Subject: Hydrogen drone for traffic and air-quality patrols

Hello,

Our regional roads and environment service watches rush-hour traffic and measures air quality from the same aircraft. Battery multirotors land too soon, and we have no runway. Please design a fuel cell tilt-rotor UAV that takes off and lands vertically and cruises on its wings. We and three neighbouring regions need forty a year.

A patrol lasts three hours, with a steerable day and night camera and sensors for eight gases. It must also lift a separate 6 kg payload on four M4 threads at the corners of a 30 mm square. Without that payload it should weigh 16 kg ready to fly. We fill hydrogen at 350 bar. Our technicians may not work above 60 V DC, so nothing on board may exceed that.

The hangar door lets 3 m through. Taken apart for the road, the largest piece must lie in a van bay 2.2 m long, 1.2 m wide and 0.6 m high.

Design for 3 g in flight, touchdowns at 1 m/s, and 9 g along the hydrogen cylinder without it breaking loose. We land in gusts of up to 8 m/s and fly in air of up to 30 °C.

This is a premium instrument, and we pay for reliability before we look for savings. A small airframe and machine shop will build it. Nobody there can laminate carbon fibre, and forty sets a year will not pay for steel moulds.

Regards,
Head of Aerial Monitoring

---

**Two power demands, far apart**

The brief asks for two machines in one: a hovering one that needs kilowatts for a minute, and a cruising one that needs hundreds of watts for three hours. I guess 19 kg all-up, or 186 N. At a lift-to-drag ratio of 10, 25 m/s and 70% drive efficiency, cruise takes 186 / 10 x 25 / 0.7 = 664 W. An 800 W air-cooled stack gives 57 V x 13.3 A = 758 W after its converter. Electronics and fan take some 30 W, which leaves about 60 W to recharge a battery. That is thin on a guessed drag, which must be measured before the stack's size is fixed. A 7 L cylinder at 350 bar holds about 163 g of hydrogen, worth 2.7 kWh at 50% efficiency, so about 3.7 h.

Hover takes about 6 kW at the rotors' shafts. At 1.15 kg for 800 W, a stack for that would weigh 8.6 kg, so a battery carries take-off and landing and the stack recharges it in cruise. The 60 V limit sets the cell count: 14 cells reach 58.8 V when full, 15 would reach 63 V. I take 4 Ah at 75C, which gives 300 A and 207 Wh.

**What turns, and how large the rotors are**

If only the motors tilted, the fixed wing beneath, 228 mm deep, would cover two thirds of each rotor disc in hover. So the inner wing stands up with the motor. It comes in two parts: a panel that turns with the motor, and behind it a flap on its own axis 115 mm aft, turned in step. Four rotors would allow pitch control by thrust, but they double the motors, controllers and tilt drives. I keep two, hang the mass under the tilt axis, and let the tilt hold the pitch.

The rotors stand 307 mm from the centre line. In cruise the pod comes within 231 mm of each hub, so a 400 mm propeller clears it by 31 mm. A 500 mm one would turn more slowly for the same thrust, but would strike the pod. Moving the rotors outward would lengthen the tilting panels and the spar. I accept 12,800 rpm at the full 150 N, with tips at 268 m/s. That will be loud.

I estimate 4.6 N m at full thrust. Hover at 92 N a rotor then needs 2.8 N m, and with the 6 kg payload 122 N needs 3.7. The motor gives 3.6 N m rated and 5 peak, so loaded hover lies just above the rating and must stay short.

**Balancing the cylinder**

The cylinder is 152 mm across, 520 long and weighs 3.2 kg. Across the pod it would make a barrel, so it lies lengthwise ahead of the tilt axis. Its moment is 3.2 kg x 325 mm = 1.04 kg m. The stack sits just behind the axis, and the battery goes into the tail boom with its middle 450 mm aft, for 0.69 kg m. Boom, fins and stack supply the rest. The battery slides in on a sled.

**The spar inside the panel**

One tube runs through both tilting panels and takes the outer wings. At 3 g each outer wing pulls 158 N at 858 mm from the centre. At the carrier's face that is 158 x 0.828 = 131 N m. Full rotor thrust gives only 42. A 25 mm tube with a 19.8 mm bore has a section modulus of 930 mm³, hence 141 MPa. The wire slot in the middle raises this to an estimated 220 MPa, so I choose 7075-T6. A 30 mm spar would need 42 mm bearings, and the panel has less than that inside its walls at the rotor.

Two milled 7075 carriers clamp the spar, 52 mm apart. Each nacelle runs on two 25 x 37 mm bearings 258 mm apart, joined by a tilt tube. The inner rings sit on narrow ground lands, so they can rock as the spar bends.

In cruise, motor and rotor hang about 1 kg some 100 mm ahead of the axis, which is 1 N m. A 7 N m servo through 34 : 51 teeth gives, after losses, 10.1 N m peak and 3.4 rated. The peak puts 10.1 / 0.0255 = 396 N on the teeth. On 8 mm of face at module 1 that is about 135 MPa, easy for quenched and tempered 42CrMo4, which yields at some 650 MPa. There is no brake, so the servo always holds. Hardened pins stop the travel just beyond its range, from cruise to 35° past hover.

Flaps, ailerons and ruddervators use the same type of 0.9 N m mini servo. On flaps and ruddervators it sits on the hinge line, with no linkage. The aileron's servo sits ahead of the hinge and works a short pushrod.

**A pod without laminating**

Moulded carbon is out, and sheet metal would need dies for the pod's double curves. I form the pod's large shells from polycarbonate 1.5 mm thick and the wing skins from 1 mm sheet. The tools are raised forms, so every shell must open toward its rim, and I split the pod level with its widest line, which rises only toward the tail. Bulkheads, floors and most ribs are laser-cut birch plywood, bonded in. Fairings, panel shells and control surfaces are sintered nylon, which needs no tools. Long pieces are split to fit the printer, as the fin tips show.

Metal goes where loads concentrate. A 6 mm plate of 7075 joins the four legs, carries the payload posts and is tenoned into the bulkheads. The legs are investment cast in A356, because they curve in three dimensions and change section all the way. Aluminium tubes are bought drawn; carriers, pylons and brackets are milled.

**Wires and gas**

The battery's positive lead passes a 300 A fuse, a blind-mate connector at the boom's mouth and an arming plug in the pod's side. Motor feeds run inside the spar. They leave through a slot within the panel and stand in an arch in its nose, so their slack takes up the 125° of tilt. Leaked hydrogen rises, and leaves through the groove behind the canopy and the saddle's rear seam. The leak sensor sits under the ridge. A seal round the fan keeps warm exhaust from returning to the stack.

**Building and servicing it**

Frames and legs go into the hull first, then deck, boom collar, converter and stack. The wing centre drops in above them, complete with its tilt drives, so a change of stack means taking off the cylinder, outer wings, flaps and tail boom and lifting the wing centre out. Panels, flaps and outer wings follow, then the tail boom, nose tray and cylinder, and last the covers and propellers. For the road, one M4 bolt and one M3 screw free each outer wing, and its lead unplugs as it slides off. With canopy and saddle off, the cylinder lifts out after one fork screw, two straps, a gas coupling and the valve's lead.

**Check against the brief**

- Mass, 16 kg: missed. The parts add up to 18.2 kg, and wires and hydrogen bring it to about 18.8. A cylinder for three hours instead of 3.7 would save only about 0.6 kg, so I ask the buyer before release: how far above 16 kg may it go, with the larger pack, stack and rotor drives called for below?
- Patrol of three hours: about 3.7 h by calculation, less some 10 minutes for each kilogram that the changes below add; to be tested.
- 6 kg payload: the posts fit the 30 mm square. Thrust is 300 N against 243 N of weight, 1.23 times, but I expect only about 1.1 times on a low pack, and the pack lasts under a minute of such hover. Loaded cruise needs about 870 W by the same sum as above, more than the stack gives. By calculation it lifts the load in calm air; carrying it any distance, and landing with it on a low pack, are to be tested. Before release for loaded flight, stack and converter must give more than 870 W, plus 35 W for each kilogram that the changes add, with some over for the electronics and to recharge the pack. The rotor drives must give more thrust, above all at low voltage, and stand two loaded approaches in a row. That will cost mass.
- Voltage: 58.8 V on the bus with the pack full, only 1.2 V within the limit; what slowing rotors feed back into a full pack, and what the 36 V stack reaches without load, are to be tested.
- Hangar door: met, 2.60 m span against 3 m.
- Van: met. With the outer wings off it is 1.93 m long, 1.07 m wide over the spar and 0.54 m high, for a bay of 2.2 x 1.2 x 0.6 m.
- 3 g: spar as above; the wing joiner sees about 200 MPa. The 6 kg payload raises both by 243 / 184, to some 290 and 260 MPa, against a yield of about 500 for 7075-T6. Met by calculation for the plain tubes; the wing bolt's hole through the joiner must be worked out before release. To be tested for the bonded wing and frames.
- Touchdown at 1 m/s: to be tested. The weak spot is a landing on one side, because the carriers stand so close together. I estimate 2.8 kN on each, so their front bolts clamp aluminium bushes bonded into the plywood.
- 9 g on the cylinder: to be tested. The 310 N meets a fork on the regulator's neck at under 3 MPa, but it ends in a plywood frame and its bonds.
- Gusts of 8 m/s: to be tested. I estimate the centre of mass 45 mm below the axis, so 35° of tilt at hover thrust gives some 4.7 N m in pitch. The gust takes about 2 and the spent hydrogen's trim 0.5.
- Air at 30 °C: to be tested. The stack's exhaust leaves 29 K warmer and also has to cool the converter. A larger stack needs more air to stay at that.
- Filling at 350 bar, day and night camera: met with bought units, a 350 bar cylinder and valve and a three-axis gimbal.
- Eight gases: eight sensor cells are drawn, but not which gas each measures. I need the buyer's list; readings in flight are to be tested.
- Forty a year without laminating or steel moulds: met; the cast legs need a wax mould for each hand, which can be aluminium.
- Reliability before savings: open. One failed motor, controller or tilt servo in hover brings the aircraft down. Before release these must get a backup, or the buyer must accept that risk and keep all hovering clear of people.
- Cost: not costed.

Empty hover lasts little more than a minute, so a refused landing needs an early decision. That is the price of a pack light enough to carry for three hours. It is too high where people stand below: before release the pack must grow to hold a second approach, with the 6 kg load too. That adds mass and shifts the balance aft, and a pack of twice the length would be as long as the whole boom. So pod and boom must be laid out anew, with the centre of mass still below the tilt axis. None of the changes called for here and in the check above is in the model yet: it still has the 4 Ah pack, the 800 W stack with its present converter and cooling air, the present rotor and tilt drives without backup, and the pod and boom laid out for them.

design.py (build123d, millimetres) builds the pieces and their assembly, and ends with product, the parts list, where each made piece names the folder of its shop programs. Its other words: bodies: what moves as one, the first standing still; joins: how the copies of a body hold; joints: a tree, each at 0 in the pose drawn; loops: pins that close a linkage; couples: gears, screws, belts and cables; cables: drawn only; order: each copy with the way it comes from, and how far; show: about six seconds of the product at work; yearly: how many are made in a year; spec: the ratings, loads, sizes and flows of such a product; drives: what moves each axis; tools: tool points with their payload; balances: it walks, flies, swims or balances. Part 1 of 5:

FILE: design.py
"""Fuel cell tilt-rotor UAV on its legs, rotors in the hover position. x runs aft from the tilt axis, y along the right wing."""

import math
from bisect import bisect
from functools import cache

from build123d import *


WING_Z = 340  # wing plane, tilt axis and flap axis
GLUE = 0.15  # bond line
SEAM = 0.3  # gap between covers
TRIM = 0.09  # the trimmed edge of a formed sheet stops so far short of its neighbour
LEAD_IN = 0.5  # chamfer at the mouth of a bore

# Pod. Rows: x, half width, belly, top, widest line
RIM_Z = 244  # where hull and upper shells meet
POD = [(-857, 0, 244, 244, 244), (-850, 13, 228, 251, 244), (-830, 31, 204, 262, 244), (-790, 52, 184, 283, 244),
       (-730, 71, 171, 310, 244), (-640, 84, 164, 346, 244), (-530, 89, 161, 375, 244), (-400, 91, 160, 388, 244),
       (-250, 91, 160, 389, 244), (-100, 88, 160, 390, 244), (30, 80, 161, 395, 244), (130, 70, 162, 390, 248),
       (200, 59, 171, 381, 262), (260, 50, 209, 368, 279), (322, 42, 249, 352, 291)]
NOSE_X, POD_END = POD[0][0], POD[-1][0]
EGG = (0.25, 0.12)  # how the section narrows toward its ridge
POD_WALL = 1.5
CAP_X, CANOPY_END, SADDLE_X, SADDLE_END, COLLAR_X = -826, -104, -90, 20, 238
# Wing roots. Rows: y, leading edge, trailing edge, above and below the chord, lift of the nose
STUB = [(12, -88, 174, 31, 40, 40), (34, -88, 172, 33, 40, 37), (50, -88, 169, 32, 38, 28), (66, -87, 166, 29, 33, 18),
        (82, -86, 163, 25, 27, 8), (98, -85, 161, 23, 23, 2), (113, -84, 160, 22, 21, 0)]
STUB_Y, STUB_EDGE, STUB_RIB = STUB[-1][0], 1.5, 4
SADDLE_SCREWS = [(-50, 92), (-50, -92)]
COVER_SCREWS = [(62, 92), (62, -92), (215, 0)]
LUG_X, LUG_Z, LUG_LEAN, LUG_T = (-610, -370, -140), 254, 5, 7  # canopy screws
DOUBLER_X, DOUBLER_TOP, DOUBLER_T = 100, 322, 2.2  # the deck's sides are thicker where they carry the tail
DECK_BAR = (207, 231, 9)  # joins the deck's two sides: from, to, deep
PORT_Z = 247.5  # pitot port in the nose cap
GROOVE_X = (CANOPY_END + SADDLE_X) / 2
GROOVE_VENT, RIDGE_VENT = (7, 8, 22), (4, 24)  # leaked gas leaves by the groove's floor (long, from, to) and by the saddle's rear seam, with the fan off too

# Frames and floors
FRAME_T, FLOOR_T, PLY = 6, 4, 3
NOSE_FRAME_X, CRADLE_X, SPAR_FRAME_X, FAN_FRAME_X, BOOM_FRAME_X = -642, (-470, -190), -42, 174, 238
FLOOR_Z, TRAY_Z, TRAY_X, RAIL_W, TRAY_SCREW_X = 185, 236, -805, 12, (-772, -654)
LONGERON_Z, LONGERON_W = RIM_Z - FRAME_T / 2, 7
TENON, FAN_TENON = (28, 42), (8, 20)  # from and to, across
PAYLOAD_SQUARE, PAYLOAD_PAD, PAYLOAD_POST = 30, 42, (7, 20, 5)  # four M4 posts under the tilt axis: across flats, long, stud
LOOM_HOLE, LOOM_SLOT = (67, 210), (28, 10)  # y and z; the slot passes the loom's plug
MAST = (-11, 19, 378)  # the spar frame rises to the leak sensor: from and to across, top
SEAL_T, SEAL_LAP, WIRE_WINDOW = 1.5, 5, (-18, 18, 306, 344)
BUS_D, FEED_D, PHASE_D = 6.4, 5, 4.6  # 6 and 8 AWG in ETFE, 10 AWG in silicone
# Where wires pass the fan frame's seal: y, z, diameter
SEALED = {"bus plus": (-4.5, 318, BUS_D), "bus minus": (4.5, 318, BUS_D), "stack plus": (0, 310, 3.4), "stack minus": (12, 311, 3.4), "fan": (-14, 314, 2.4),
          "converter": (-14, 324, 2.4), "battery": (-14, 331, 2.4), "tail right": (5, 339, 2.4), "tail left": (-5, 339, 2.4)}

# Hydrogen plant and battery
TANK_D, TANK_L, TANK_DOME, TANK_END, TANK_Z = 152, 520, 60, -65, 267
PAD_T, PAD_W, PAD_ARC = 2, 14, 110
STRAP_X, STRAP_W, STRAP_T, STRAP_Y = (-440, -220), 20, 1, 26
REGULATOR_D, REGULATOR_L, NECK_D, NECK_L, NECK_FLATS = 46, SPAR_FRAME_X - TANK_END, 34, 28, 26
GAS_PORT, GAS_PORT_ANGLE, NIPPLE, COUPLING = 11, 55, (7, 10), (14, 26)  # outlet and filling port lie so far to each side of the relief
FORK_T, FORK_W, FORK_STEM, FORK_SCREW = 4, 42, 14, (11, 352)
PIPE_D, PIPE_WALL, PIPE_R, PIPE_BEND, PIPE_FOOT, PIPE_TOP = 8, 1, 24, 50, 22, 387  # relief pipe
PIPE_X, PIPE_Z = TANK_END + GAS_PORT, TANK_Z + REGULATOR_D / 2
PIPE_SLANT = (PIPE_X - GROOVE_X - 2 * PIPE_R * (1 - math.cos(math.radians(PIPE_BEND)))) / math.sin(math.radians(PIPE_BEND))
PIPE_HEAD = PIPE_TOP - PIPE_Z - PIPE_FOOT - 2 * PIPE_R * math.sin(math.radians(PIPE_BEND)) - PIPE_SLANT * math.cos(math.radians(PIPE_BEND))
VALVE, VALVE_AT = (26, 20, 20), (-38, 215)  # purge valve
STACK_X, STACK, MOUNT_H = 8, (162, 94, 104), 10
STACK_Z = FLOOR_Z + FLOOR_T + MOUNT_H
STACK_MOUNTS = [(x, y) for x in (25, 156) for y in (22, -22)]
STACK_TOP, SWITCH, SWITCH_X = STACK_Z + STACK[2], (30, 20, 8), 125
FAN, FAN_T, FAN_PITCH, FAN_Z, FAN_SWAY = 80, 32, 71.5, 250, 1.5
CONVERTER, CONVERTER_Z, CONVERTER_SCREW = (13, 62, 38), 248, (24, 240)
SINK, SINK_BASE, SINK_FIN, SINK_PITCH, SINK_LANE = (15, 58, 37), 3, 1, 3, 10  # on the converter's baseplate, its fins upright in the fan's blast
BATTERY, BATTERY_X, BATTERY_STRAPS = (284, 43, 48), 450, (-78, 16, 110)
FUSE, FUSE_X, POLE_Y, FUSE_HOLES = (44, 16, 16), 290, 13, [(14, 0), (-14, 0)]  # the fuse stands upright, so that the pack lies well forward
SLED_X, SLED_L, SLED_RING, SLED_T, SLED_KEEL, SLED_KEY, SLED_SCREW_X = 254, 342, 4, 2.5, 14, 8, 332
SLED_DROP = 21  # the pack stands so far under the boom's axis
SLED_RUNNER = (17, 20)  # two runners carry the pack on the boom's wall: from and to, across
CONNECTOR, CONNECTOR_X, PLUG_L, PLUG_HOLES = (42, 18), 252, 20, [(12, 13), (12, -13)]  # joins boom and pod: wide and high, where its halves meet
ARMING_X, ARMING_Z, ARMING, CHARGING = 221, 274, (16, 33), (8, 16)

# Tilt drive
SPAR_D, SPAR_SHANK, SPAR_BORE, SPAR_Y, SPAR_REAMED, SPAR_TAPER = 25, 24.8, 19.8, 535, 89, (24.4, 2)
LAND_D, LAND_W, CUSHION = 24.96, 2.5, 1.7  # a bearing rocks 1 degree on its narrow land as the spar bends at 3 g; a squeezed O-ring takes up its end play
CUSHION_RING = (24.5, 2)  # stretched onto the shank
SPAR_TURN, OUTER_SLOT_ANGLE = 45, -30  # the middle and the outer wire slots, in degrees aft of upright
DOWEL_D, DOWEL_R = 3, 10.2  # clocks carriers and flap brackets on the spar, and is driven on into the bore to free them
CARRIER_Y, CARRIER_T, CARRIER_LOW, CARRIER_TOP, CARRIER_BOLT_Z = 22, 8, -32, 11, -23
CARRIER_HEEL, TIE_BOLT_Z, TIE_THREAD, TIE_TUBE = -35, -31, 17, (8, 4.3)  # two long bolts tie the boom's collar to the carriers
CARRIER_BUSH, SHOULDER = (16, 4.3), (46, 350)  # the carriers' front bolts clamp bushes in the spar frame, whose shoulders rise over them: half width, top
CLAMP_X, CLAMP_TOP, CLAMP_SLIT = -22, 12, 3
MODULE, GEAR_TEETH, PINION_TEETH, GEAR_W, BACKLASH = 1, 51, 34, 8, 0.08
GEAR_Y, HUB_D, HUB_L = 52, 40, 12
SERVO_DIP = 15  # the pinion lies this far below the wing plane, in degrees about the spar
CENTRES = MODULE * (GEAR_TEETH + PINION_TEETH) / 2
PINION_X, PINION_Z = CENTRES * math.cos(math.radians(SERVO_DIP)), -CENTRES * math.sin(math.radians(SERVO_DIP))
SERVO, SERVO_AX, SERVO_DOWN, SERVO_EAR, SERVO_HOLES = (65, 30, 48), 16.5, 29, 4, [(x, y) for x in (21, -53) for y in (9, -9)]
SPLINE_D, SPLINE_TEETH, SPLINE_L, SPLINE_PLAY = 8, 15, 6, 0.03
SERVO_FIT = 0.05  # the window locates the servo's case: the backlash stays between 0.12 and 0.2
PINION_W, PINION_WEB, PINION_SEAT = GEAR_W + 1, 24, SPLINE_L - 0.4
BEARING_D, BEARING_W, SEAT_D, RELIEF_D, RELIEF = 37, 7, 36.98, 33, 1  # 6805, 25 x 37 x 7, in a seat N7
TUBE_D, TUBE_WALL, TUBE_SEAT, DOG, DOG_HOLE = 30, 1, 30.1, 6, 4.2
TILT = (-90, 35)  # cruise, and past hover
STOP_R, STOP_SPREAD = 21.5, (TILT[1] - TILT[0]) / 2 + 12.5
STOP_PIN, GEAR_PIN = (5, 28), (3, 14)  # hardened dowels, pressed flush with the far face: 700 MPa with the servo stalled against them
STOP_PIN_ANGLE = -90 - sum(TILT) / 2
ENCODER_Y, ENCODER_D, ENCODER_W, ENCODER_GAP = 78, 38, 6, 0.6
READER_Y, READER_PITCH, READER_BAR = ENCODER_Y + ENCODER_W / 2, 10, (10, 180)
SPACER_D, COLLAR_D, COLLAR_L, COLLAR_NOSE, COLLAR_SCREW = 28.5, 34, 10, 2, 4
SPAR_SLOT, SPAR_SLOT_Y, LINER = (12, 40), 425, 0.8
SLOT_EXIT = 72  # the wires leave the outer slots so many degrees off the spar
PIN_GRIP, PIN_PLAY = 0.02, 0.1  # the hole is so much smaller for a pressed pin, and larger for a bonded one
BOARD, BOARD_X, BOARD_GAP, BOARD_T, BOARD_CORNER = (102, 60), 79, 3, 2.4, 3
BOARD_HOLES = [(x, y) for x in (-46, 46) for y in (26, -26)]
# Where wires meet the power board, from its middle; the last three lie along its rear edge, the others off the centre line come in pairs
PORTS = {"loom": (19, 0), "motor minus": (-28, 7), "motor plus": (-18, 7), "throttle": (-37.5, 16.5), "aileron": (-28.5, 16.5), "encoder": (-29, 26), "flap": (-16, 26),
         "tilt": (-1, 24), "battery": (29, 6), "tail": (33, 23), "unit in": (47, -0.5), "unit out": (44, 13), "controller": (45, -13)}
WIRE_HOLES = {"battery": 5.5, "motor plus": 4.4, "motor minus": 4.4}

# Tilting panels. Ends: y from the rotor, leading edge above the spar, chord, half thickness
ROTOR_Y = 307
PANEL = [(-192, 76, 236, 25.5), (178, 67, 220, 18.5)]
PANEL_WALL, PANEL_FOOT, PANEL_SLANT = 1.2, -66, 19
NACELLE = [(14, -22), (20.5, -2), (25, 16), (30.5, 38), (34.9, 60), (35.2, 70), (35.2, 80)]  # radius, height
PANEL_SCREWS = [(-150, 45), (-150, -38), (-45, -38), (150, -38), (166, 52)]  # in the back
PANEL_VENT = (-155, 10, 5)
PYLON_T, PYLON_R, PYLON_TOP, PYLON_SCREW_X = 20, 20.2, 53, 11
SHELL_SCREWS = [(6, 45), (-6, 45)]  # through the pylon into the panel's front
PLATE_D, PLATE_T, PLATE_SINK, MOTOR_PCD = 52, 4, 9.2, 40
ESC, ESC_AT = (88, 34, 14), (-100, 34)
TIE_Y, TIE_W, TIE_LUG = 29, 2.5, (-4.5, -1, 30.2, 36)  # holds the controller's feed ahead of the pylon's window; the lug as x and z
MOTOR_D, MOTOR_Z, BELL_Z, RING_Z, SPINNER_Z = 68, PYLON_TOP + PLATE_T, 81, 114, 126
STATOR_D, STATOR_L, MOTOR_BASE, COIL_END, AIR_GAP = 60, 45, 8, 3, 0.5
BELL_SKIRT, BELL_CAP = (66, 66), (64.4, 120)  # the bell goes on down into the nacelle and up into the bright ring: across, to what height
SEAT_H, PROP_HUB_D, PROP_HUB_H, PROP_PCD, PROP_BORE = 6, 34, 12, 20, 10  # four M3 on 20, bore 10
PROP_Z, PROP_PITCH, PROP_TURN = SPINNER_Z + SEAT_H, 200, (0, 5)
FULL_THRUST, FULL_RPM = 150, 12800  # of one rotor, in newtons
BLADE = [(12, 15, 8), (34, 20, 6), (60, 29, 4.4), (95, 31, 3.4), (135, 26, 2.6), (170, 19, 1.8), (192, 11, 1.2), (200, 5, 0.8)]  # radius, chord, thickness
SPINNER = [(34, 0), (32.8, 16), (28.3, 35), (19.8, 54), (10.5, 66), (4.4, 71)]
SPINNER_WALL, RING_BORE, RING_WEB, MOTOR_BOSS = 1.2, 65, 2, 30
RIM_BORE, RIM_DEPTH = 65, 3.5  # the backplate's rim holds the spinner's skirt in against its own spin
CLAMP_D, CLAMP_T, POST_D, POST_TOP, POST_THREAD = 28, 3, 8, 188, 11

# Louvre flaps behind the panels, as they stand in hover: x and z from their axis
FLAP_X, FLAP_Y, FLAP_L, FLAP_WALL = 115, 115, 370, 1
FLAP = [(-0.6, -45), (-11, 20), (-5, 28), (7.5, 28), (9, 37), (11.5, 37), (11.5, 24), (0.6, -45)]
# Mini servo of flaps, ailerons and ruddervators
MINI, MINI_AX, MINI_DOWN, MINI_EAR, MINI_HOLES = (23, 12, 27), 6, 19, 1.5, (8.5, -19.5)
ARM_Z, ARM_T, ARM_L, ARM_W, ARM_HUB, ARM_WEB, ARM_EYE = 11, 2.5, 18, 4.6, 7, 0.8, 2.3
HINGE_BUSH = (4.5, 3.04, 5)  # outside, bore, long

# Outer wings. Rows: y, leading edge, trailing edge, above and below the chord
WING = [(487, -76, 152, 20.5, 16), (1234, -27, 114, 11, 9)]
ROOT_Y, TIP_Y, SKIN = WING[0][0], WING[1][0], 0.84
RIB_INSET, ROOM_INSET, LATH_INSET = SKIN + 0.25, SKIN + 0.22, SKIN + 0.3  # the plywood ribs, root rib and tip, and stringers and spar cap lie so far under the wing's outside
TIP = [(1234, -27, 114, 11, 9, 0), (1250, -24, 115, 10.5, 8.5, 0.5), (1264, -12, 118, 9, 7, 3), (1277, 18, 123, 6.5, 5, 7.5),
       (1289, 66, 130, 3.8, 3, 14), (1300, 126, 140, 1, 1, 22)]  # and the rise
TIP_SPIGOT, TIP_NICK = 12, (6, 1.2)  # the nick in the leading edge where the tip begins: wide, deep
RIB_Y = (620, 741, 858, 990, 1121)
JOINER_D, JOINER_WALL, JOINER_Y, JOINER_FIT, JOINER_TAPER = 20, 1, (455, 864), 19.92, (19.1, 2)
WING_BOLT_Y, WING_SLEEVE, ROOT_BLOCK = 515, (8, 4.3, 4), 53
BRACKET_T, BRACKET_R, BRACKET_TOP, BRACKET_CLAMP, WING_SCREW_X, INCIDENCE_X = 8, 14.6, 18, (-19, 8), 45, 85
BRACKET_Y, ROOT_FACE, WING_SCREW_Z = ROOT_Y + BRACKET_T / 2, ROOT_Y + BRACKET_T + SEAM, -10.5
WING_PLUG_L, WING_PLUG_NOSE = 8, (10, 4)  # mates inside the spar as the wing slides home
NOSE_LAP, NOSE_STRIP_T, NOSE_STRIP_Y = 9, 1, (ROOT_Y + PLY, RIB_Y[2] + PLY / 2, TIP_Y - TIP_SPIGOT)
# Stringers as share of the chord, upper or lower skin, last rib
STRINGER_H, LONG_STRINGERS, SHORT_STRINGERS = 5, [(0.46, 1, 4)], [(0.6, 1, 1), (0.74, 1, 1), (0.44, -1, 1), (0.6, -1, 1)]
CAP_LAP, SPLICE_WALL, SPLICE_L = 14, 1.5, RIB_Y[2] - RIB_Y[1] - PLY - 2 * GLUE
OUTER_SPAR_D, OUTER_SPAR_X, OUTER_SPAR_Y = 12, 19, (738, 1230)
HINGE_X, HINGE_Z, CUT_X, WEB_X, AILERON_SERVO_X, AILERON_SERVO_Y = 80, 1, 75, 66, 41, 900
AILERON_Y = (RIB_Y[1] + PLY + 1, RIB_Y[4] - 1)
HATCH, HATCH_R, HATCH_T = (28, 65, 876, 932), 4, 1.5  # under the wing
SKIN_HOLES = [(0, WING_BOLT_Y, 8.5), (WING_SCREW_X, BRACKET_Y, 6)]  # under the wing
HATCH_X, BEARER_Y = ((low + HATCH_R, high - HATCH_R) for low, high in (HATCH[:2], HATCH[2:]))
BEARER_T, BEARER_Z, HATCH_WEB = 7, -5, 1.4
HORN_T, LINK_T, LINK_D, LINK_BALL, LINK_NECK = 4.5, 3, 7.5, (4.8, 2.1, 5), 3.4  # ball links; the ball as across, bore, long

# Boom and tail. Rows: x, half width, bottom, top
BOOM_D, BOOM_WALL, BOOM_Z, BOOM_X = 75, 1, 291, (248, 815)
BOOM_BOLT_X, BOOM_BOLT_R = (268, 300), 43  # from below, one behind the other: they draw the boom into its seat
BOOM_VENT, BOOM_VENT_X = (40, 8), (370, 750)  # under the boom, for the battery's cooling air
SLED_TOP = BOOM_Z - SLED_DROP
CONE = [(815, 37.5, 253.5, 328.5), (880, 37.5, 253.5, 328.5), (945, 37, 253.5, 328.5), (995, 34, 258, 328), (1030, 28, 270, 327),
        (1055, 19, 284, 322), (1069, 10, 294, 313), (1074, 3, 301, 307)]
CONE_WALL, CONE_SPIGOT = 1.3, 25
FIN_Z, DIHEDRAL, FIN_WALL = 302, 29, 1
FIN_SEAM, FIN_SPIGOT = 400, 8  # the tip is a piece of its own, so that the fin goes into the printer
FIN = [(44, 829, 1003, 10), (422, 964, 1069, 5.6)]  # along the span, leading edge, trailing edge, half thickness
FIN_TIP = [(430, 974, 1072, 5), (438, 1008, 1074, 3.4), (447, 1062, 1076, 1)]
RUDDER_X, RUDDER_SWEEP, RUDDER = 946, 13, (43.5, 382)  # hinge line, and the ends along it
RUDDER_SERVO = RUDDER[0] + 0.5 - ARM_Z
FIN_RODS, FIN_ROD_D, FIN_TONGUE = [(-72, 0, 170), (-40, 6, 340)], 6, -56  # ahead of the hinge, from, to

# Legs, for the right rear one. Rows: x from the middle of the gear, y, z, half chord, half thickness
GEAR_X = -11
LEG = [(140, 9, 173, 13, 11), (140, 24, 172.5, 14.5, 12), (140, 44, 172, 14.5, 11.5), (143, 85, 168, 13.5, 8.5), (146, 128, 155, 13.5, 7.5),
       (148, 165, 138, 13.5, 7.5), (153, 191, 123, 13.5, 7.5), (169, 201, 106, 13, 7.5), (208, 212, 68, 11.5, 6.5), (238, 218, 40, 8.5, 5.4),
       (247, 219, 28, 7, 4.8), (251, 220, 19.5, 6.5, 4.6), (255, 221, 11, 6, 4.4)]
LEG_AXIS, LEG_PULL = (0.4, 0.68, -0.61), (0, 0.61, 0.68)
BEAM, LEG_BOLT_Y, LEG_FLAT_Y, LEG_THREAD, BEAM_SCREW = (38, 76, 6), (18, 32), 42, 18, (13, 32)
SPINE_W, BUSH, BUSH_Y = 34, (12, 9), 1.5
APRON_Y, APRON_EDGE = (33, 58), 8  # the leg frame's half width at the fan frame and at the rear cradle, and how far it keeps the latter
LEG_FLAT_Z = FLOOR_Z - BEAM[2]
FOOT_AT, FOOT, SOLE_T, ANKLE_Z, FOOT_PIN_Z = (253, 221), (57, 26, 3), 1.5, 23, 15

# Gimbal and avionics
PAN_X, CAMERA_X, CAMERA_Z, CAMERA_D, CAMERA_W = -72, -16, 104, 70, 50
GIMBAL_SQUARE, GIMBAL_PLATE = 50, 62  # four M3 on a 50 square
SENSOR_BOARD, SENSOR_T, SENSOR_X, SENSOR_PITCH, SENSOR_GAP = (118, 62), 2, -706, 22, 5
SENSOR_HOLES, SENSOR_PORT, TRAY_HOLE = [(x, y) for x in (-54, 54) for y in (26, -26)], -52, (-745, 48, 10)
SENSOR_D, SENSOR_H, SOCKET_H, SENSOR_PINS = 20, 16.6, 3, [(-5, 6), (-5, -6), (0, 8), (5, 6)]
SENSOR_CELLS = [((i - 1.5) * SENSOR_PITCH, (j - 0.5) * SENSOR_PITCH) for i in range(4) for j in range(2)]

X, Y, Z = Vector(1, 0, 0), Vector(0, 1, 0), Vector(0, 0, 1)
CUT, KEEP, SIDES = Mode.SUBTRACT, Mode.INTERSECT, (1, -1)


# ---------------------------------------------------------------- features and lofted forms

def box(x0, x1, y0, y1, z0, z1):
    (x0, x1), (y0, y1), (z0, z1) = sorted((x0, x1)), sorted((y0, y1)), sorted((z0, z1))
    return Solid.make_box(x1 - x0, y1 - y0, z1 - z0, Plane((x0, y0, z0)))


def rod(at, way, d, length):
    return Solid.make_cylinder(d / 2, length, Plane(at, z_dir=way))


def hole(at, way, d, depth):
    add(rod(at, way, d, depth), mode=CUT)


def lead_in(at, way, d, size=LEAD_IN):
    add(Solid.make_cone(d / 2 + size, d / 2 - size, 2 * size, Plane(at, z_dir=way)), mode=CUT)


def patch(x0, x1, y0, y1, radius=0, mode=Mode.ADD):
    """A rectangle by its edges, in the open sketch."""
    with Locations(((x0 + x1) / 2, (y0 + y1) / 2)):
        if radius:
            RectangleRounded(abs(x1 - x0), abs(y1 - y0), radius, mode=mode)
        else:
            Rectangle(abs(x1 - x0), abs(y1 - y0), mode=mode)


def eyes(places, d):
    with Locations(*places):
        Circle(d / 2, mode=CUT)


def turned(profile):
    """A solid of revolution about z from (radius, z) corners."""
    return Solid.revolve(Face(Wire.make_polygon([(r, 0, z) for r, z in profile])), 360, Axis.Z)


def ogive(points, inset=0):
    points = [(r - inset, 0, z) for r, z in points]
    ends = [points[-1], (0, 0, points[-1][2]), (0, 0, points[0][2]), points[0]]
    outline = Wire([Edge.make_spline(points), *(Edge.make_line(a, b) for a, b in zip(ends, ends[1:]))])
    return Solid.revolve(Face(outline), 360, Axis.Z)


def mirrored(shape, plane=Plane.XZ):
    with BuildPart() as other:
        add(mirror(shape, plane, mode=Mode.PRIVATE))
    return other.part


def about_y(degrees):
    """The direction so many degrees aft of upright."""
    return Vector(math.sin(math.radians(degrees)), 0, math.cos(math.radians(degrees)))


def through(rows, x):
    """The row at x, on curves that pass through the given rows and never overshoot them."""
    rates = [[(v - u) / (b[0] - a[0]) for u, v in zip(a, b)] for a, b in zip(rows, rows[1:])]
    slopes = [rates[0], *([2 * p * q / (p + q) if p * q > 0 else 0 for p, q in zip(a, b)] for a, b in zip(rates, rates[1:])), rates[-1]]
    k = min(max(bisect([r[0] for r in rows], x) - 1, 0), len(rows) - 2)
    h = rows[k + 1][0] - rows[k][0]
    t = (x - rows[k][0]) / h
    return [(1 + 2 * t) * (1 - t) ** 2 * a + t * (1 - t) ** 2 * h * p + t * t * (3 - 2 * t) * b + t * t * (t - 1) * h * q
            for a, b, p, q in zip(rows[k], rows[k + 1], slopes[k], slopes[k + 1])]


def loop(points):
    return Wire([Edge.make_spline(points, periodic=True, parameters=list(range(len(points) + 1)))])


@cache
def pod_row(x):
    return through([(math.sqrt(r[0] - NOSE_X), *r[1:]) for r in POD], math.sqrt(max(x - NOSE_X, 0)))[1:]


def pod_skin(x, turn):
    """A point of the pod's outside; turn is 0 on the widest line and a quarter turn on the ridge."""
    half, belly, top, widest = pod_row(x)
    s = math.sin(turn)
    return Vector(x, half * math.cos(turn) * (1 - EGG[0] * s ** 3 - EGG[1] * s * s), widest + s * ((top - belly) / 2 + ((top + belly) / 2 - widest) * s))


def pod_point(x, turn, inset):
    """The point at x that lies inset under the skin."""
    at = x
    for _ in range(8 if inset else 1):
        inward = (pod_skin(at + 0.02, turn) - pod_skin(at - 0.02, turn)).cross(pod_skin(at, turn + 0.01) - pod_skin(at, turn - 0.01)).normalized()
        point = pod_skin(at, turn) + inward * inset
        at += x - point.X
    return Vector(x, point.Y, point.Z)


def pod_half(x, z, inset=0):
    """The pod's half width at x and z."""
    low, high = -math.pi / 2, math.pi / 2
    for _ in range(16):
        point = pod_point(x, (low + high) / 2, inset)
        low, high = ((low + high) / 2, high) if point.Z < z else (low, (low + high) / 2)
    return point.Y


def pod_ring(x, inset):
    return loop([pod_point(x, math.radians(90 + 15 * k), inset) for k in range(24)])


@cache
def pod(inset=0):
    nose = [NOSE_X + inset + d for d in (0.4, 1.3, 3, 6, 10.5, 17, 26, 38, 54, 75, 100, 130, 165)]
    return Solid.make_loft([pod_ring(x, inset) for x in (*nose, *range(-650, 121, 45), 150, 180, 207, 232, 256, 279, 301, POD_END + bool(inset))])


def pod_band(x0, x1, outer, inner):
    return Solid.make_loft([pod_ring(x, outer) for x in (x0, x1)], True) - Solid.make_loft([pod_ring(x, inner) for x in (x0 - 0.2, x1 + 0.2)], True)


def thickness(t):
    """A NACA four-figure section: the share of its greatest thickness at t of the chord."""
    return 2.969 * math.sqrt(t) - 1.26 * t - 3.516 * t ** 2 + 2.843 * t ** 3 - 1.036 * t ** 4


def flank(chord, high, inset=0, edge=0, least=0, count=12):
    """One side of an aerofoil as (along, across), from the nose to where it is only least thick."""
    def outer(u):
        return Vector(chord * u * u, high * thickness(u * u) + edge * u * u)

    def point(u):
        way = (outer(u + 1e-4) - outer(u)).normalized() if u else Y
        return outer(u) + Vector(way.Y, -way.X) * inset

    low, last = 0.55, 1
    for _ in range(30):
        low, last = ((low + last) / 2, last) if point((low + last) / 2).Y > least else (low, (low + last) / 2)
    return [(p.X, p.Y) for p in (point(last * k / count) for k in range(count + 1))]


def aerofoil(place, chord, up, down, inset=0, edge=0.4):
    """A closed section with a blunt trailing edge; place turns (along, across) into a point."""
    upper, lower = (flank(chord, high, inset, edge, 0.3, 10) for high in (up, down))
    points = [place(a, b) for a, b in upper[::-1]] + [place(a, -b) for a, b in lower[1:]]
    return Wire([Edge.make_spline(points, parameters=list(range(len(points)))), Edge.make_line(points[-1], points[0])])


def stub_section(row, inset=0):
    y, nose, tail, up, down, lift = row
    return aerofoil(lambda a, b: (nose + a, y, WING_Z + b + lift * (1 - a / (tail - nose)) ** 4), tail - nose, up, down, inset, STUB_EDGE)


@cache
def stubs(inset=0):
    rows = [*STUB[:-1], (STUB_Y + bool(inset), *STUB[-1][1:])]
    right = Solid.make_loft([stub_section(row, inset) for row in rows])
    return [right, right.mirror(Plane.XZ)]


@cache
def centre_body(inset=0):
    return pod(inset).fuse(*stubs(inset))


@cache
def centre_shell():
    return (centre_body() & box(CANOPY_END - 5, POD_END - 20, -150, 150, RIM_Z - 10, 450)) - centre_body(POD_WALL)


def wing_row(y):
    return [a + (b - a) * (y - ROOT_Y) / (TIP_Y - ROOT_Y) for a, b in zip(*WING)]


def wing_height(x, y, side):
    """How far the upper (1) or lower (-1) surface lies from the wing plane."""
    _, nose, tail, up, down = wing_row(y)
    return (up if side > 0 else down) * thickness((x - nose) / (tail - nose))


def wing_curve(y, side, inset=0):
    _, nose, tail, up, down = wing_row(y)
    points = [Vector(nose + a, y, side * b) for a, b in flank(tail - nose, up if side > 0 else down, inset)]
    points[-1] = Vector(points[-1].X, y, 0)
    ways = [Z * side * abs(points[1].Z), (points[-1] * 3 - points[-2] * 4 + points[-3]) / 2]
    return Edge.make_spline(points, ways, parameters=list(range(len(points))), scale=False)


def wing_room(y, inset=ROOM_INSET):
    _, nose, tail, up, down = wing_row(y)
    return aerofoil(lambda a, b: (nose + a, y, b), tail - nose, up, down, inset, 0)


def wing_skin(side, outer=0, inner=SKIN):
    def section(y):
        a, b = wing_curve(y, side, outer), wing_curve(y, side, inner)
        return Wire([a, Edge.make_line(a @ 1, b @ 1), b, Edge.make_line(b @ 0, a @ 0)])
    return Solid.make_loft([section(ROOT_Y), section(TIP_Y)], True)


def wedge(z, radius, chord, drop=0, inset=0):
    """Section of a control surface at z along its hinge: a round nose and flat flanks to the trailing edge."""
    r, edge = radius - inset, 0.5
    if inset:
        chord, drop = (v * (r - edge) / (radius - edge) for v in (chord, drop))
    lean = math.asin((r - edge) / chord)
    a, b = ((r * math.sin(lean), s * r * math.cos(lean), z) for s in SIDES)
    corners = [b, (chord, drop - edge, z), (chord, drop + edge, z), a]
    return Wire([Edge.make_three_point_arc(a, (-r, 0, z), b), *(Edge.make_line(p, q) for p, q in zip(corners, corners[1:]))])


@cache
def panel_body(inset=0):
    def section(y, nose, chord, half):
        return aerofoil(lambda a, b: (b, y + math.copysign(bool(inset), y), nose - a), chord, half, half, inset)
    below = Pos(0, 0, PANEL_FOOT + inset) * Rot(0, -PANEL_SLANT, 0) * box(-200, 200, -250, 250, -200, 0)
    nacelle = [*NACELLE[:-1], (NACELLE[-1][0], NACELLE[-1][1] + bool(inset))]
    return (Solid.make_loft([section(*end) for end in PANEL], True) - below) + Rot(0, 0, 80) * ogive(nacelle, inset)


def cone_section(row, inset=0):
    x, half, low, top = row
    return loop([(x, (half - inset) * math.sin(k * math.pi / 8), (low + top) / 2 - ((top - low) / 2 - inset) * math.cos(k * math.pi / 8)) for k in range(16)])


@cache
def cone_body(inset=0):
    start, length = CONE[0][0], CONE[-1][0] - CONE[0][0]
    stations = [start + length * math.sin(1.46 * k / 34) / math.sin(1.46) for k in range(28 if inset else 35)]
    return Solid.make_loft([cone_section(through(CONE, x), inset) for x in stations])


# The right fin's plane (x aft, z along its span), and its hinge line (z along the hinge)
FIN_PLANE = Plane((0, 0, FIN_Z), x_dir=X, z_dir=Y.rotate(Axis.X, DIHEDRAL)).location
FIN_HINGE = Pos(RUDDER_X, 0, 0) * Rot(0, RUDDER_SWEEP, 0)
HINGE = FIN_PLANE * FIN_HINGE
TO_LEFT_FIN = Pos(0, 0, FIN_Z) * Rot(180 - 2 * DIHEDRAL, 0, 0) * Pos(0, 0, -FIN_Z)


def fin_row(span):
    return [a + (b - a) * (span - FIN[0][0]) / (FIN[1][0] - FIN[0][0]) for a, b in zip(*FIN)]


def fin_section(row, inset=0):
    span, nose, tail, half = row
    return aerofoil(lambda a, b: (nose + a, b, span), tail - nose, half, half, inset)


def rudder_row(along):
    """Nose radius and chord of the ruddervator, so far along its hinge."""
    sweep = math.radians(RUDDER_SWEEP)
    x = RUDDER_X + along * math.sin(sweep)
    _, nose, tail, half = fin_row(along * math.cos(sweep))
    rake = (FIN[1][2] - FIN[0][2]) / (FIN[1][0] - FIN[0][0])
    return half * thickness((x - nose) / (tail - nose)) + 0.2, (tail - x) / (math.cos(sweep) + rake * math.sin(sweep))


# A leg is drawn along its own axis, z the way its die opens
LEG_PLANE = Plane(LEG[0][:3], x_dir=Vector(LEG_AXIS), z_dir=Vector(LEG_PULL))
LEG_ROWS = [(*LEG_PLANE.to_local_coords(Vector(row[:3])), *row[3:]) for row in LEG]


def leg_section(x, grow=0):
    _, y, z, chord, thick = through(LEG_ROWS, x)
    return loop([(x, y + (chord + grow) * math.sin(k * math.pi / 6), z - (thick + grow) * math.cos(k * math.pi / 6)) for k in range(12)])


LEG_STATIONS = [LEG_ROWS[-1][0] * k / 64 for k in range(65)]


@cache
def leg_body():
    return Solid.make_loft([leg_section(x) for x in LEG_STATIONS])


def involute(teeth):
    """Outline of a spur gear with a tooth on +x."""
    pitch = MODULE * teeth / 2
    base, root, tip = pitch * math.cos(math.radians(20)), pitch - 1.25 * MODULE, pitch + MODULE

    def half_angle(r):
        pressure = math.acos(min(base / r, 1))
        return (math.pi * MODULE / 2 - BACKLASH) / (2 * pitch) + math.tan(math.radians(20)) - math.radians(20) - math.tan(pressure) + pressure

    def point(k, r, side):
        turn = 2 * math.pi * k / teeth + side * half_angle(r)
        return r * math.cos(turn), r * math.sin(turn), 0

    edges = []
    for k in range(teeth):
        edges += [Edge.make_three_point_arc(*(point(k, r, -1) for r in (root, pitch, tip))), Edge.make_line(point(k, tip, -1), point(k, tip, 1)),
                  Edge.make_three_point_arc(*(point(k, r, 1) for r in (tip, pitch, root))), Edge.make_line(point(k, root, 1), point(k + 1, root, -1))]
    return Face(Wire(edges))


def serration(grow=0, d=SPLINE_D, teeth=SPLINE_TEETH):
    """Corners of a servo's spline: 15 teeth and 8 across on the tilt servo, 24 and 5 on the mini servo."""
    corners = [(d / 2 + grow - 0.85 * d / teeth * (k % 2), math.pi * k / teeth) for k in range(2 * teeth)]
    return [(r * math.cos(turn), r * math.sin(turn)) for r, turn in corners]


def servo_pocket(place, depth):
    """Room for a mini servo that is put in from its output's side, with pilots for its two screws."""
    add([place * box(MINI_AX - MINI[0] - 0.3, MINI_AX + 0.3, -MINI[1] / 2 - 0.3, MINI[1] / 2 + 0.3, -MINI_DOWN - 1, depth),
         place * box(MINI_HOLES[1] - 3, MINI_HOLES[0] + 3, -4.3, 4.3, 0, depth),
         *(place * rod((x, 0, 0), -Z, 1.7, 6) for x in MINI_HOLES)], mode=CUT)


def arm_pocket(place):
    """The seat of a mini servo's arm, along +x of place, in the root of a surface, with a boss for the screw through the arm's eye."""
    add(place * rod((ARM_L, 0, 1), Z, 5.5, 11))
    add([place * rod((0, 0, -1), Z, ARM_HUB + 0.1, ARM_T + 2.2), place * box(0, ARM_L + ARM_W / 2 + 0.3, -ARM_W / 2 - 0.1, ARM_W / 2 + 0.1, -1, ARM_T + 0.5),
         place * rod((ARM_L, 0, 0), Z, 1.7, 11)], mode=CUT)


def frame(at, z_dir, x_dir=None):
    return Plane(at, x_dir=x_dir, z_dir=z_dir).location


# ---------------------------------------------------------------- pod shells

# Openings in the belly as x0, x1, y0, y1, corner radius
LEG_SLOTS = [(GEAR_X + end * (LEG[0][0] - 17), GEAR_X + end * (LEG[0][0] + 17), -reach, reach, 4.5) for end, reach in ((1, 56), (-1, 69))]
GIMBAL_WELL = (PAN_X - GIMBAL_PLATE / 2 - 3, PAN_X + GIMBAL_PLATE / 2 + 3, -GIMBAL_PLATE / 2 - 3, GIMBAL_PLATE / 2 + 3, 6)
# Three rows of inlets and the stack's outlet, as from, to, how many, wide, pitch
VENTS = [(x0, x1, y - wide / 2, y + wide / 2, wide / 2 - 0.1) for x0, x1, count, wide, pitch in ((-745, -675, 3, 8, 12), (-370, -290, 5, 8, 12), (38, 100, 6, 8, 12), (183, 235, 6, 11, 14))
         for y in ((k - (count - 1) / 2) * pitch for k in range(count))]
TAIL_VENTS = [(250, BOOM_BOLT_X[1] + 5.5, -5.5, 5.5, 5.4), *((250, 286, s * 9, s * 20, 5.4) for s in SIDES)]  # the middle one also passes the boom's bolts
RANGE_X, DRAIN = -782, (SPAR_FRAME_X + FRAME_T + VALVE[0] / 2, VALVE_AT[0])
PAYLOAD_POSTS = [(a * PAYLOAD_SQUARE / 2, b * PAYLOAD_SQUARE / 2) for a in SIDES for b in SIDES]
BELLY_OPENINGS = [*LEG_SLOTS, GIMBAL_WELL, *VENTS, *TAIL_VENTS, (RANGE_X - 8, RANGE_X + 8, -14, 14, 4.5), (DRAIN[0] - 4, DRAIN[0] + 4, DRAIN[1] - 4, DRAIN[1] + 4, 3.9),
                  *((x - 4.5, x + 4.5, y - 4.5, y + 4.5, 4.4) for x, y in STACK_MOUNTS + PAYLOAD_POSTS)]


def lug_place(x, side):
    """On the canopy's outside at one of its screws; z points out, x along the pod."""
    along = Vector(2, side * (pod_half(x + 1, LUG_Z) - pod_half(x - 1, LUG_Z)), 0).normalized()
    out = Z.cross(along) * side * math.cos(math.radians(LUG_LEAN)) + Z * math.sin(math.radians(LUG_LEAN))
    return frame((x, side * pod_half(x, LUG_Z), LUG_Z), out, along * -side)


LUGS = [lug_place(x, side) for x in LUG_X for side in SIDES]


@cache
def pod_shell():
    return pod() - pod(POD_WALL)


def make_hull():
    with BuildPart() as hull:
        add(pod_shell() & box(NOSE_X - 5, POD_END, -100, 100, 100, RIM_Z - TRIM))
        with BuildSketch(Plane.XY.offset(100)):
            for opening in BELLY_OPENINGS:
                patch(*opening)
        extrude(amount=RIM_Z - 100, mode=CUT)
    return hull.part


def make_canopy():
    with BuildPart() as canopy:
        add(pod_shell() & box(CAP_X, CANOPY_END, -100, 100, RIM_Z + TRIM, 450))
        add([place * rod((0, 0, -4), Z, 3.4, 8) for place in LUGS], mode=CUT)
    return canopy.part


def make_canopy_hoop():
    """Stiffens the canopy's rear edge and floors the groove ahead of the saddle."""
    with BuildPart() as hoop:
        add(pod_band(CANOPY_END - 14, SADDLE_X - SEAM, POD_WALL + GLUE, 2 * POD_WALL + 0.5))
        add(box(-200, 0, -100, 100, 100, WING_Z + SEAM), mode=CUT)
        with BuildSketch(Plane.XY.offset(WING_Z)):
            with Locations((GROOVE_X, 0)):
                Circle(PIPE_D / 2 + 1)  # the relief pipe's mouth
            for s in SIDES:
                patch(GROOVE_X - GROOVE_VENT[0] / 2, GROOVE_X + GROOVE_VENT[0] / 2, s * GROOVE_VENT[1], s * GROOVE_VENT[2], 2)
        extrude(amount=60, mode=CUT)
    return hoop.part


def make_nose_cap():
    with BuildPart() as cap:
        add(pod_shell() & box(NOSE_X - 5, CAP_X - SEAM, -100, 100, RIM_Z, 450))
        add((pod(POD_WALL / 2) - pod(POD_WALL + 1)) & box(NOSE_X, CAP_X - 2, -100, 100, RIM_Z + 1, 450))  # thicker against knocks
        lip = [pod_ring(CAP_X - 4, 0.8), pod_ring(CAP_X - 1, POD_WALL + 0.4), pod_ring(CAP_X + 6, POD_WALL + 0.4)]  # under the canopy
        add((Solid.make_loft(lip, True) - Solid.make_loft([pod_ring(x, 3.4) for x in (CAP_X - 4.5, CAP_X + 6.5)], True)) & box(NOSE_X, 0, -100, 100, RIM_Z + 1, 450))
        hole((NOSE_X - 2, 0, PORT_Z), X, 2.6, 14)
    return cap.part


FLAP_SERVOS = [frame((FLAP_X, s * (FLAP_Y + 0.5 - ARM_Z), WING_Z), Y * s, X) for s in SIDES]


def flush_place(x, z, sink, side):
    """Sunk into the pod's side; z points out, y up."""
    along = Vector(4, side * (pod_half(x + 2, z) - pod_half(x - 2, z)), 0) * -side
    up = Vector(0, side * (pod_half(x, z + 2) - pod_half(x, z - 2)), 4)
    out = along.cross(up).normalized()
    return frame(Vector(x, side * pod_half(x, z), z) - out * sink, out, along.normalized())


CHARGING_PLACE, ARMING_PLACE = (flush_place(ARMING_X, ARMING_Z, 1.2, side) for side in SIDES)


def make_deck():
    """The pod's sides under the wing, with the lower halves of both wing roots and their end ribs."""
    with BuildPart() as deck:
        add(centre_shell() & box(CANOPY_END + SEAM, COLLAR_X, -150, 150, RIM_Z, WING_Z))
        under = box(-200, 300, -150, 150, 200, WING_Z)
        proud, bedded = (Face(stub_section(STUB[-1], inset)) for inset in (POD_WALL + SEAM, POD_WALL / 2))
        seat = box(FLAP_X - 25, FLAP_X + 14, 0, 150, 200, 400)
        ribs = [Solid.extrude(proud, -Y * STUB_RIB), Solid.extrude(bedded, -Y * STUB_RIB) & under, Solid.extrude(proud, -Y * 16) & seat,
                Solid.extrude(bedded, -Y * 16) & seat & under]
        add([*ribs, *(rib.mirror(Plane.XZ) for rib in ribs)])
        posts = [rod((x, y, WING_Z), -Z, 9, 40) for x, y in SADDLE_SCREWS + COVER_SCREWS[:2]]
        add([post & stubs(POD_WALL / 2)[post.center().Y < 0] for post in posts])
        above = LONGERON_Z + FRAME_T + SEAM
        add(pod_band(COLLAR_X - 2, COLLAR_X - GLUE, POD_WALL / 2, 7) & box(0, 400, -100, 100, above, WING_Z))  # lies on the boom frame
        add((pod(POD_WALL / 2) - pod(POD_WALL + DOUBLER_T)) & box(DOUBLER_X, COLLAR_X - 1, -100, 100, above + SEAM, DOUBLER_TOP))
        add(box(*DECK_BAR[:2], -60, 60, WING_Z - DECK_BAR[2], WING_Z) & pod(POD_WALL / 2))
        for place, (wide, high) in ((ARMING_PLACE, ARMING), (CHARGING_PLACE, CHARGING)):
            add(place * box(-wide / 2 - 2, wide / 2 + 2, -high / 2 - 2, high / 2 + 2, -12, -1))
            add(place * box(-wide / 2 - 0.1, wide / 2 + 0.1, -high / 2 - 0.1, high / 2 + 0.1, -15, 3), mode=CUT)
        for s, place in zip(SIDES, FLAP_SERVOS):
            hole((0, s * (STUB_Y - 8), WING_Z), Y * s, TUBE_D + 3, 10)
            add(box(-TUBE_D / 2 - 1.4, TUBE_D / 2 + 1.4, s * (STUB_Y - 8), s * (STUB_Y + 2), WING_Z, 400), mode=CUT)  # the tilt tube drops in here
            servo_pocket(place, 12)
            add(box(FLAP_X + MINI_AX - MINI[0] - 0.3, FLAP_X + MINI_AX + 0.3, s * 90, s * (STUB_Y + 2), WING_Z + 1, 400), mode=CUT)
        for x, y in SADDLE_SCREWS + COVER_SCREWS:
            hole((x, y, WING_Z), -Z, 4, 7.5)
    return deck.part


def top_cover(x0, x1, screws):
    with BuildPart() as cover:
        add(centre_shell() & box(x0, x1, -150, 150, WING_Z, 450))
        for x, y in screws:
            add(rod((x, y, WING_Z), Z, 9.5, 70) & (stubs(POD_WALL / 2)[y < 0] if y else pod(POD_WALL / 2)))
            hole((x, y, WING_Z), Z, 3.4, 4)
            hole((x, y, WING_Z + 3), Z, 6.4, 70)
    return cover.part


def make_saddle():
    with BuildPart() as saddle:
        add(top_cover(SADDLE_X, SADDLE_END, SADDLE_SCREWS))
        add(box(SADDLE_END - RIDGE_VENT[0], SADDLE_END + 1, -RIDGE_VENT[1] / 2, RIDGE_VENT[1] / 2, WING_Z, 450), mode=CUT)
    return saddle.part


def make_rear_cover():
    return top_cover(SADDLE_END + SEAM, COLLAR_X - SEAM, COVER_SCREWS)


def connector_window():
    patch(-CONNECTOR[0] / 2 - 0.1, CONNECTOR[0] / 2 + 0.1, SLED_TOP - 0.1, SLED_TOP + CONNECTOR[1] + 0.1, mode=CUT)


def make_boom_collar():
    """The end of the hump: the boom's socket, whose floor is bolted to the wing's carriers, with an outlet for the stack's air above it."""
    floor = BOOM_FRAME_X + FRAME_T
    with BuildPart() as collar:
        add(pod_shell() & box(COLLAR_X, POD_END + 5, -100, 100, RIM_Z, 450))
        add(Solid.extrude(Face(pod_ring(POD_END, POD_WALL / 2)), -X * 2))
        with BuildSketch(Plane.YZ.offset(floor)):
            with Locations((0, BOOM_Z)):
                Circle(BOOM_D / 2 + 2.2)
            connector_window()
            eyes(TIE_BOLTS, 4.5)
        extrude(amount=POD_END - 1 - floor)
        add(box(BOOM_X[0], POD_END - 4, -60, 60, BOOM_Z - 1, BOOM_Z + 1) & pod(POD_WALL / 2))
        add([rod((x, 0, BOOM_Z), -Z, 16, BOOM_BOLT_R) for x in BOOM_BOLT_X])
        hole((BOOM_X[0], 0, BOOM_Z), X, BOOM_D + 0.3, 100)
        lead_in((POD_END, 0, BOOM_Z), -X, BOOM_D + 0.3)
        add(Solid.extrude(Face(pod_ring(POD_END, 3)), -X * 3) & box(0, 400, -50, 50, BOOM_Z + BOOM_D / 2 + 4, 400), mode=CUT)
        for x in BOOM_BOLT_X:
            hole((x, 0, BOOM_Z), -Z, 5.3, 60)
    return collar.part

# ---------------------------------------------------------------- tilting panels, rotors and flaps

def panel_half(side):
    with BuildPart() as half:
        add((panel_body() - panel_body(PANEL_WALL)) & box(0, side * 50, -250, 250, -100, 100))
        bosses = [rod((0, y, z), X * side, 8.5, 40) for y, z in PANEL_SCREWS]
        if side < 0:
            bosses += [rod((0, ESC_AT[0] + s * (ESC[0] / 2 + 4), ESC_AT[1]), -X, 7, 40) for s in SIDES]
            bosses += [box(-PYLON_R, -40, -SHELL_SCREWS[0][0] - 5, SHELL_SCREWS[0][0] + 5, 4, SHELL_SCREWS[0][1] + 5)]  # is screwed to the pylon
            x0, x1, z0, z1 = TIE_LUG
            bosses += [box(-40, x1, TIE_Y - 7, TIE_Y - 3.5, z0, z1), box(x0, x1, TIE_Y - 4, TIE_Y + 3.5, z0, z1), box(x0, x1, TIE_Y + 1.8, TIE_Y + 3.5, z0, z1 + 2)]
        else:
            bosses += [box(PYLON_R + GLUE, 40, -8, 8, 4, 30)]  # lies on the pylon
        add([boss & panel_body(PANEL_WALL / 2) for boss in bosses])
        for y, z in PANEL_SCREWS:
            hole((0, y, z), X * side, 3.2 if side > 0 else 2.3, 11)
            if side > 0:
                hole((3, y, z), X, 6.2, 40)
        if side < 0:
            for s in SIDES:
                hole((0, ESC_AT[0] + s * (ESC[0] / 2 + 4), ESC_AT[1]), -X, 2.3, 9)
            for y, z in SHELL_SCREWS:
                hole((-PYLON_R, y, z), -X, 4, 7)
            hole((-15, *PANEL_VENT[:2]), -X, PANEL_VENT[2], 20)
        else:
            with BuildSketch(Plane.YZ.offset(8)):  # lets the rotor's wash reach the controller's heat plate
                with Locations(ESC_AT):
                    with GridLocations(11, 0, 6, 1):
                        SlotOverall(ESC[1] - 4, 6, rotation=90)
            extrude(amount=30, mode=CUT)
    return half.part


@cache
def make_panel_front_right():
    return panel_half(-1)


@cache
def make_panel_back_right():
    return panel_half(1)


def make_panel_front_left():
    return mirrored(make_panel_front_right())


def make_panel_back_left():
    return mirrored(make_panel_back_right())


def panel_rib(end, bore):
    """Open to the back, so that the panel's front comes off the spar with both ribs."""
    y, nose, chord, half = PANEL[end]
    with BuildPart() as rib:
        with BuildSketch():
            add(Face(aerofoil(lambda a, b: (b, nose - a, 0), chord, half, half, PANEL_WALL + GLUE + 0.05)))
            with Locations(Location((0, PANEL_FOOT + PANEL_WALL + GLUE), PANEL_SLANT)):
                Rectangle(400, 200, align=(Align.CENTER, Align.MAX), mode=CUT)
            Circle(bore / 2, mode=CUT)
            patch(0, 40, -bore / 2, bore / 2, mode=CUT)
        extrude(amount=PLY, dir=Z)
    return rib.part


def make_inner_panel_rib():
    return panel_rib(0, TUBE_D + 0.3)


def make_outer_panel_rib():
    return panel_rib(1, SPAR_D + 1.5)


def make_spinner():
    height, floor = SPINNER[-1][1], POST_TOP - SPINNER_Z
    skirt, foot = RIM_BORE / 2 - 0.1, SEAM - RIM_DEPTH
    with BuildPart() as spinner:
        add(ogive(SPINNER))
        add(ogive([(r, z - bool(k) * 0.6 - (not k)) for k, (r, z) in enumerate(SPINNER[:-1])], SPINNER_WALL + 0.15), mode=CUT)
        add(rod((0, 0, floor), Z, 10, 5))
        add(turned([(skirt - 1.4, foot), (skirt - 0.4, foot), (skirt, foot + 0.4), (skirt, 0), (skirt + 0.8, 0), (skirt + 0.8, 3), (skirt - 1.4, 1)]))
        hole((0, 0, floor), Z, 3.4, 12)
        hole((0, 0, height - 4), Z, 6.2, 6)
        with BuildSketch(Plane.YZ):  # the blades pass here
            patch(-11.5, 11.5, -12, SEAT_H + PROP_HUB_H + 2, 6)
        extrude(amount=MOTOR_D, both=True, mode=CUT)
    return spinner.part


@cache
def make_propeller_right():
    def section(radius, chord, thick):
        pitch = min(math.degrees(math.atan(PROP_PITCH / (2 * math.pi * radius))), 16 + radius / 5)
        return Pos(radius, 0, PROP_HUB_H / 2) * Rot(pitch, 0, 0) * aerofoil(lambda a, b: (0, 0.45 * chord - a, b), chord, thick / 2, thick / 2, 0, 0.32)
    blade = Solid.make_loft([section(*through(BLADE, radius)) for radius in (12, 25, 42, 62, 85, 110, 135, 158, 177, 191, 200)])
    with BuildPart() as propeller:
        add(rod((0, 0, 0), Z, PROP_HUB_D, PROP_HUB_H))
        add([blade, Rot(0, 0, 180) * blade])
        hole((0, 0, 0), Z, PROP_BORE, PROP_HUB_H)
        for x, y in PROP_HOLES:
            hole((x, y, 0), Z, 3.2, PROP_HUB_H)
    return propeller.part


def make_propeller_left():
    return mirrored(make_propeller_right())


def square(circle):
    return [(a * circle / math.sqrt(8), b * circle / math.sqrt(8)) for a in SIDES for b in SIDES]


PROP_HOLES, MOTOR_HOLES = square(PROP_PCD), square(MOTOR_PCD)


@cache
def make_flap_right():
    with BuildPart() as flap:
        with BuildSketch(Plane.XZ) as section:
            Polygon(*FLAP[::-1], align=None)
            fillet([v for v in section.vertices() if v.X < -4], 6)
        extrude(amount=-FLAP_L)
        with BuildSketch(Plane.XZ.offset(-5)):
            offset(section.sketch_local, -FLAP_WALL, kind=Kind.INTERSECTION)
        extrude(amount=-(FLAP_L - 8), mode=CUT)
        add(rod((0, FLAP_L, 0), -Y, 9, 16))
        hole((0, FLAP_L, 0), -Y, 4.3, 13)  # deeper than the pin, so that the flap is free to grow
        lead_in((0, FLAP_L, 0), -Y, 4.3)
        hole((0, 0, -10), Y, 6, 6)  # lets the powder out
        arm_pocket(frame((0, 0, 0), Y, Z))
    return flap.part


def make_flap_left():
    return mirrored(make_flap_right())


# ---------------------------------------------------------------- outer wings, drawn about the wing plane

AILERON_CUT = (CUT_X, 200, AILERON_Y[0] - 1, AILERON_Y[1] + 1, 1.6)
ARM_Y = AILERON_SERVO_Y - ARM_Z  # outboard face of the aileron servo's arm and of the horn


def skin(side):
    with BuildPart() as sheet:
        add(wing_skin(side) & box(-200, 200, 0, TIP_Y - TRIM, side * TRIM, side * 50))
        with BuildSketch(Plane.XY.offset(-30)):
            patch(*AILERON_CUT)
            if side < 0:
                patch(*HATCH, HATCH_R)
                for x, y, d in SKIN_HOLES:
                    with Locations((x, y)):
                        Circle(d / 2)
        extrude(amount=60, mode=CUT)
    return sheet.part


def make_upper_skin_right():
    return skin(1)


def make_lower_skin_right():
    return skin(-1)


def make_upper_skin_left():
    return mirrored(skin(1))


def make_lower_skin_left():
    return mirrored(skin(-1))


@cache
def make_servo_hatch_right():
    """Lies flush in the lower skin, and carries the aileron's servo on two posts."""
    screws, servo = [(x, y) for x in HATCH_X for y in BEARER_Y], (AILERON_SERVO_X - MINI_AX - 0.3, AILERON_SERVO_X - MINI_AX + MINI[0] + 0.3)
    with BuildPart() as hatch:
        add(wing_skin(-1, 0, HATCH_T))
        with BuildSketch(Plane.XY.offset(-30)):
            patch(HATCH[0] + SEAM, HATCH[1] - SEAM, HATCH[2] + SEAM, HATCH[3] - SEAM, HATCH_R - SEAM)
            patch(AILERON_SERVO_X - 10, AILERON_SERVO_X + 10, ARM_Y - ARM_T - 1, ARM_Y + 1, 2, CUT)
        extrude(amount=30, mode=KEEP)
        for x0, x1 in ((HATCH[0] + 1, servo[0]), (servo[1], HATCH[1] - 1)):
            add(box(x0, x1, AILERON_SERVO_Y, AILERON_SERVO_Y + 8, HATCH_T / 2 - wing_height((x0 + x1) / 2, AILERON_SERVO_Y, -1), HINGE_Z + 4))
        for x in MINI_HOLES:
            hole((AILERON_SERVO_X - x, AILERON_SERVO_Y, HINGE_Z), Y, 1.7, 6)
        for x, y in screws:
            add(rod((x, y, BEARER_Z), -Z, 6.8, wing_height(x, y, -1) + BEARER_Z - HATCH_T / 2))
            hole((x, y, BEARER_Z), -Z, 2.5, 10)
            hole((x, y, BEARER_Z - HATCH_WEB), -Z, 4.6, 10)
    return hatch.part
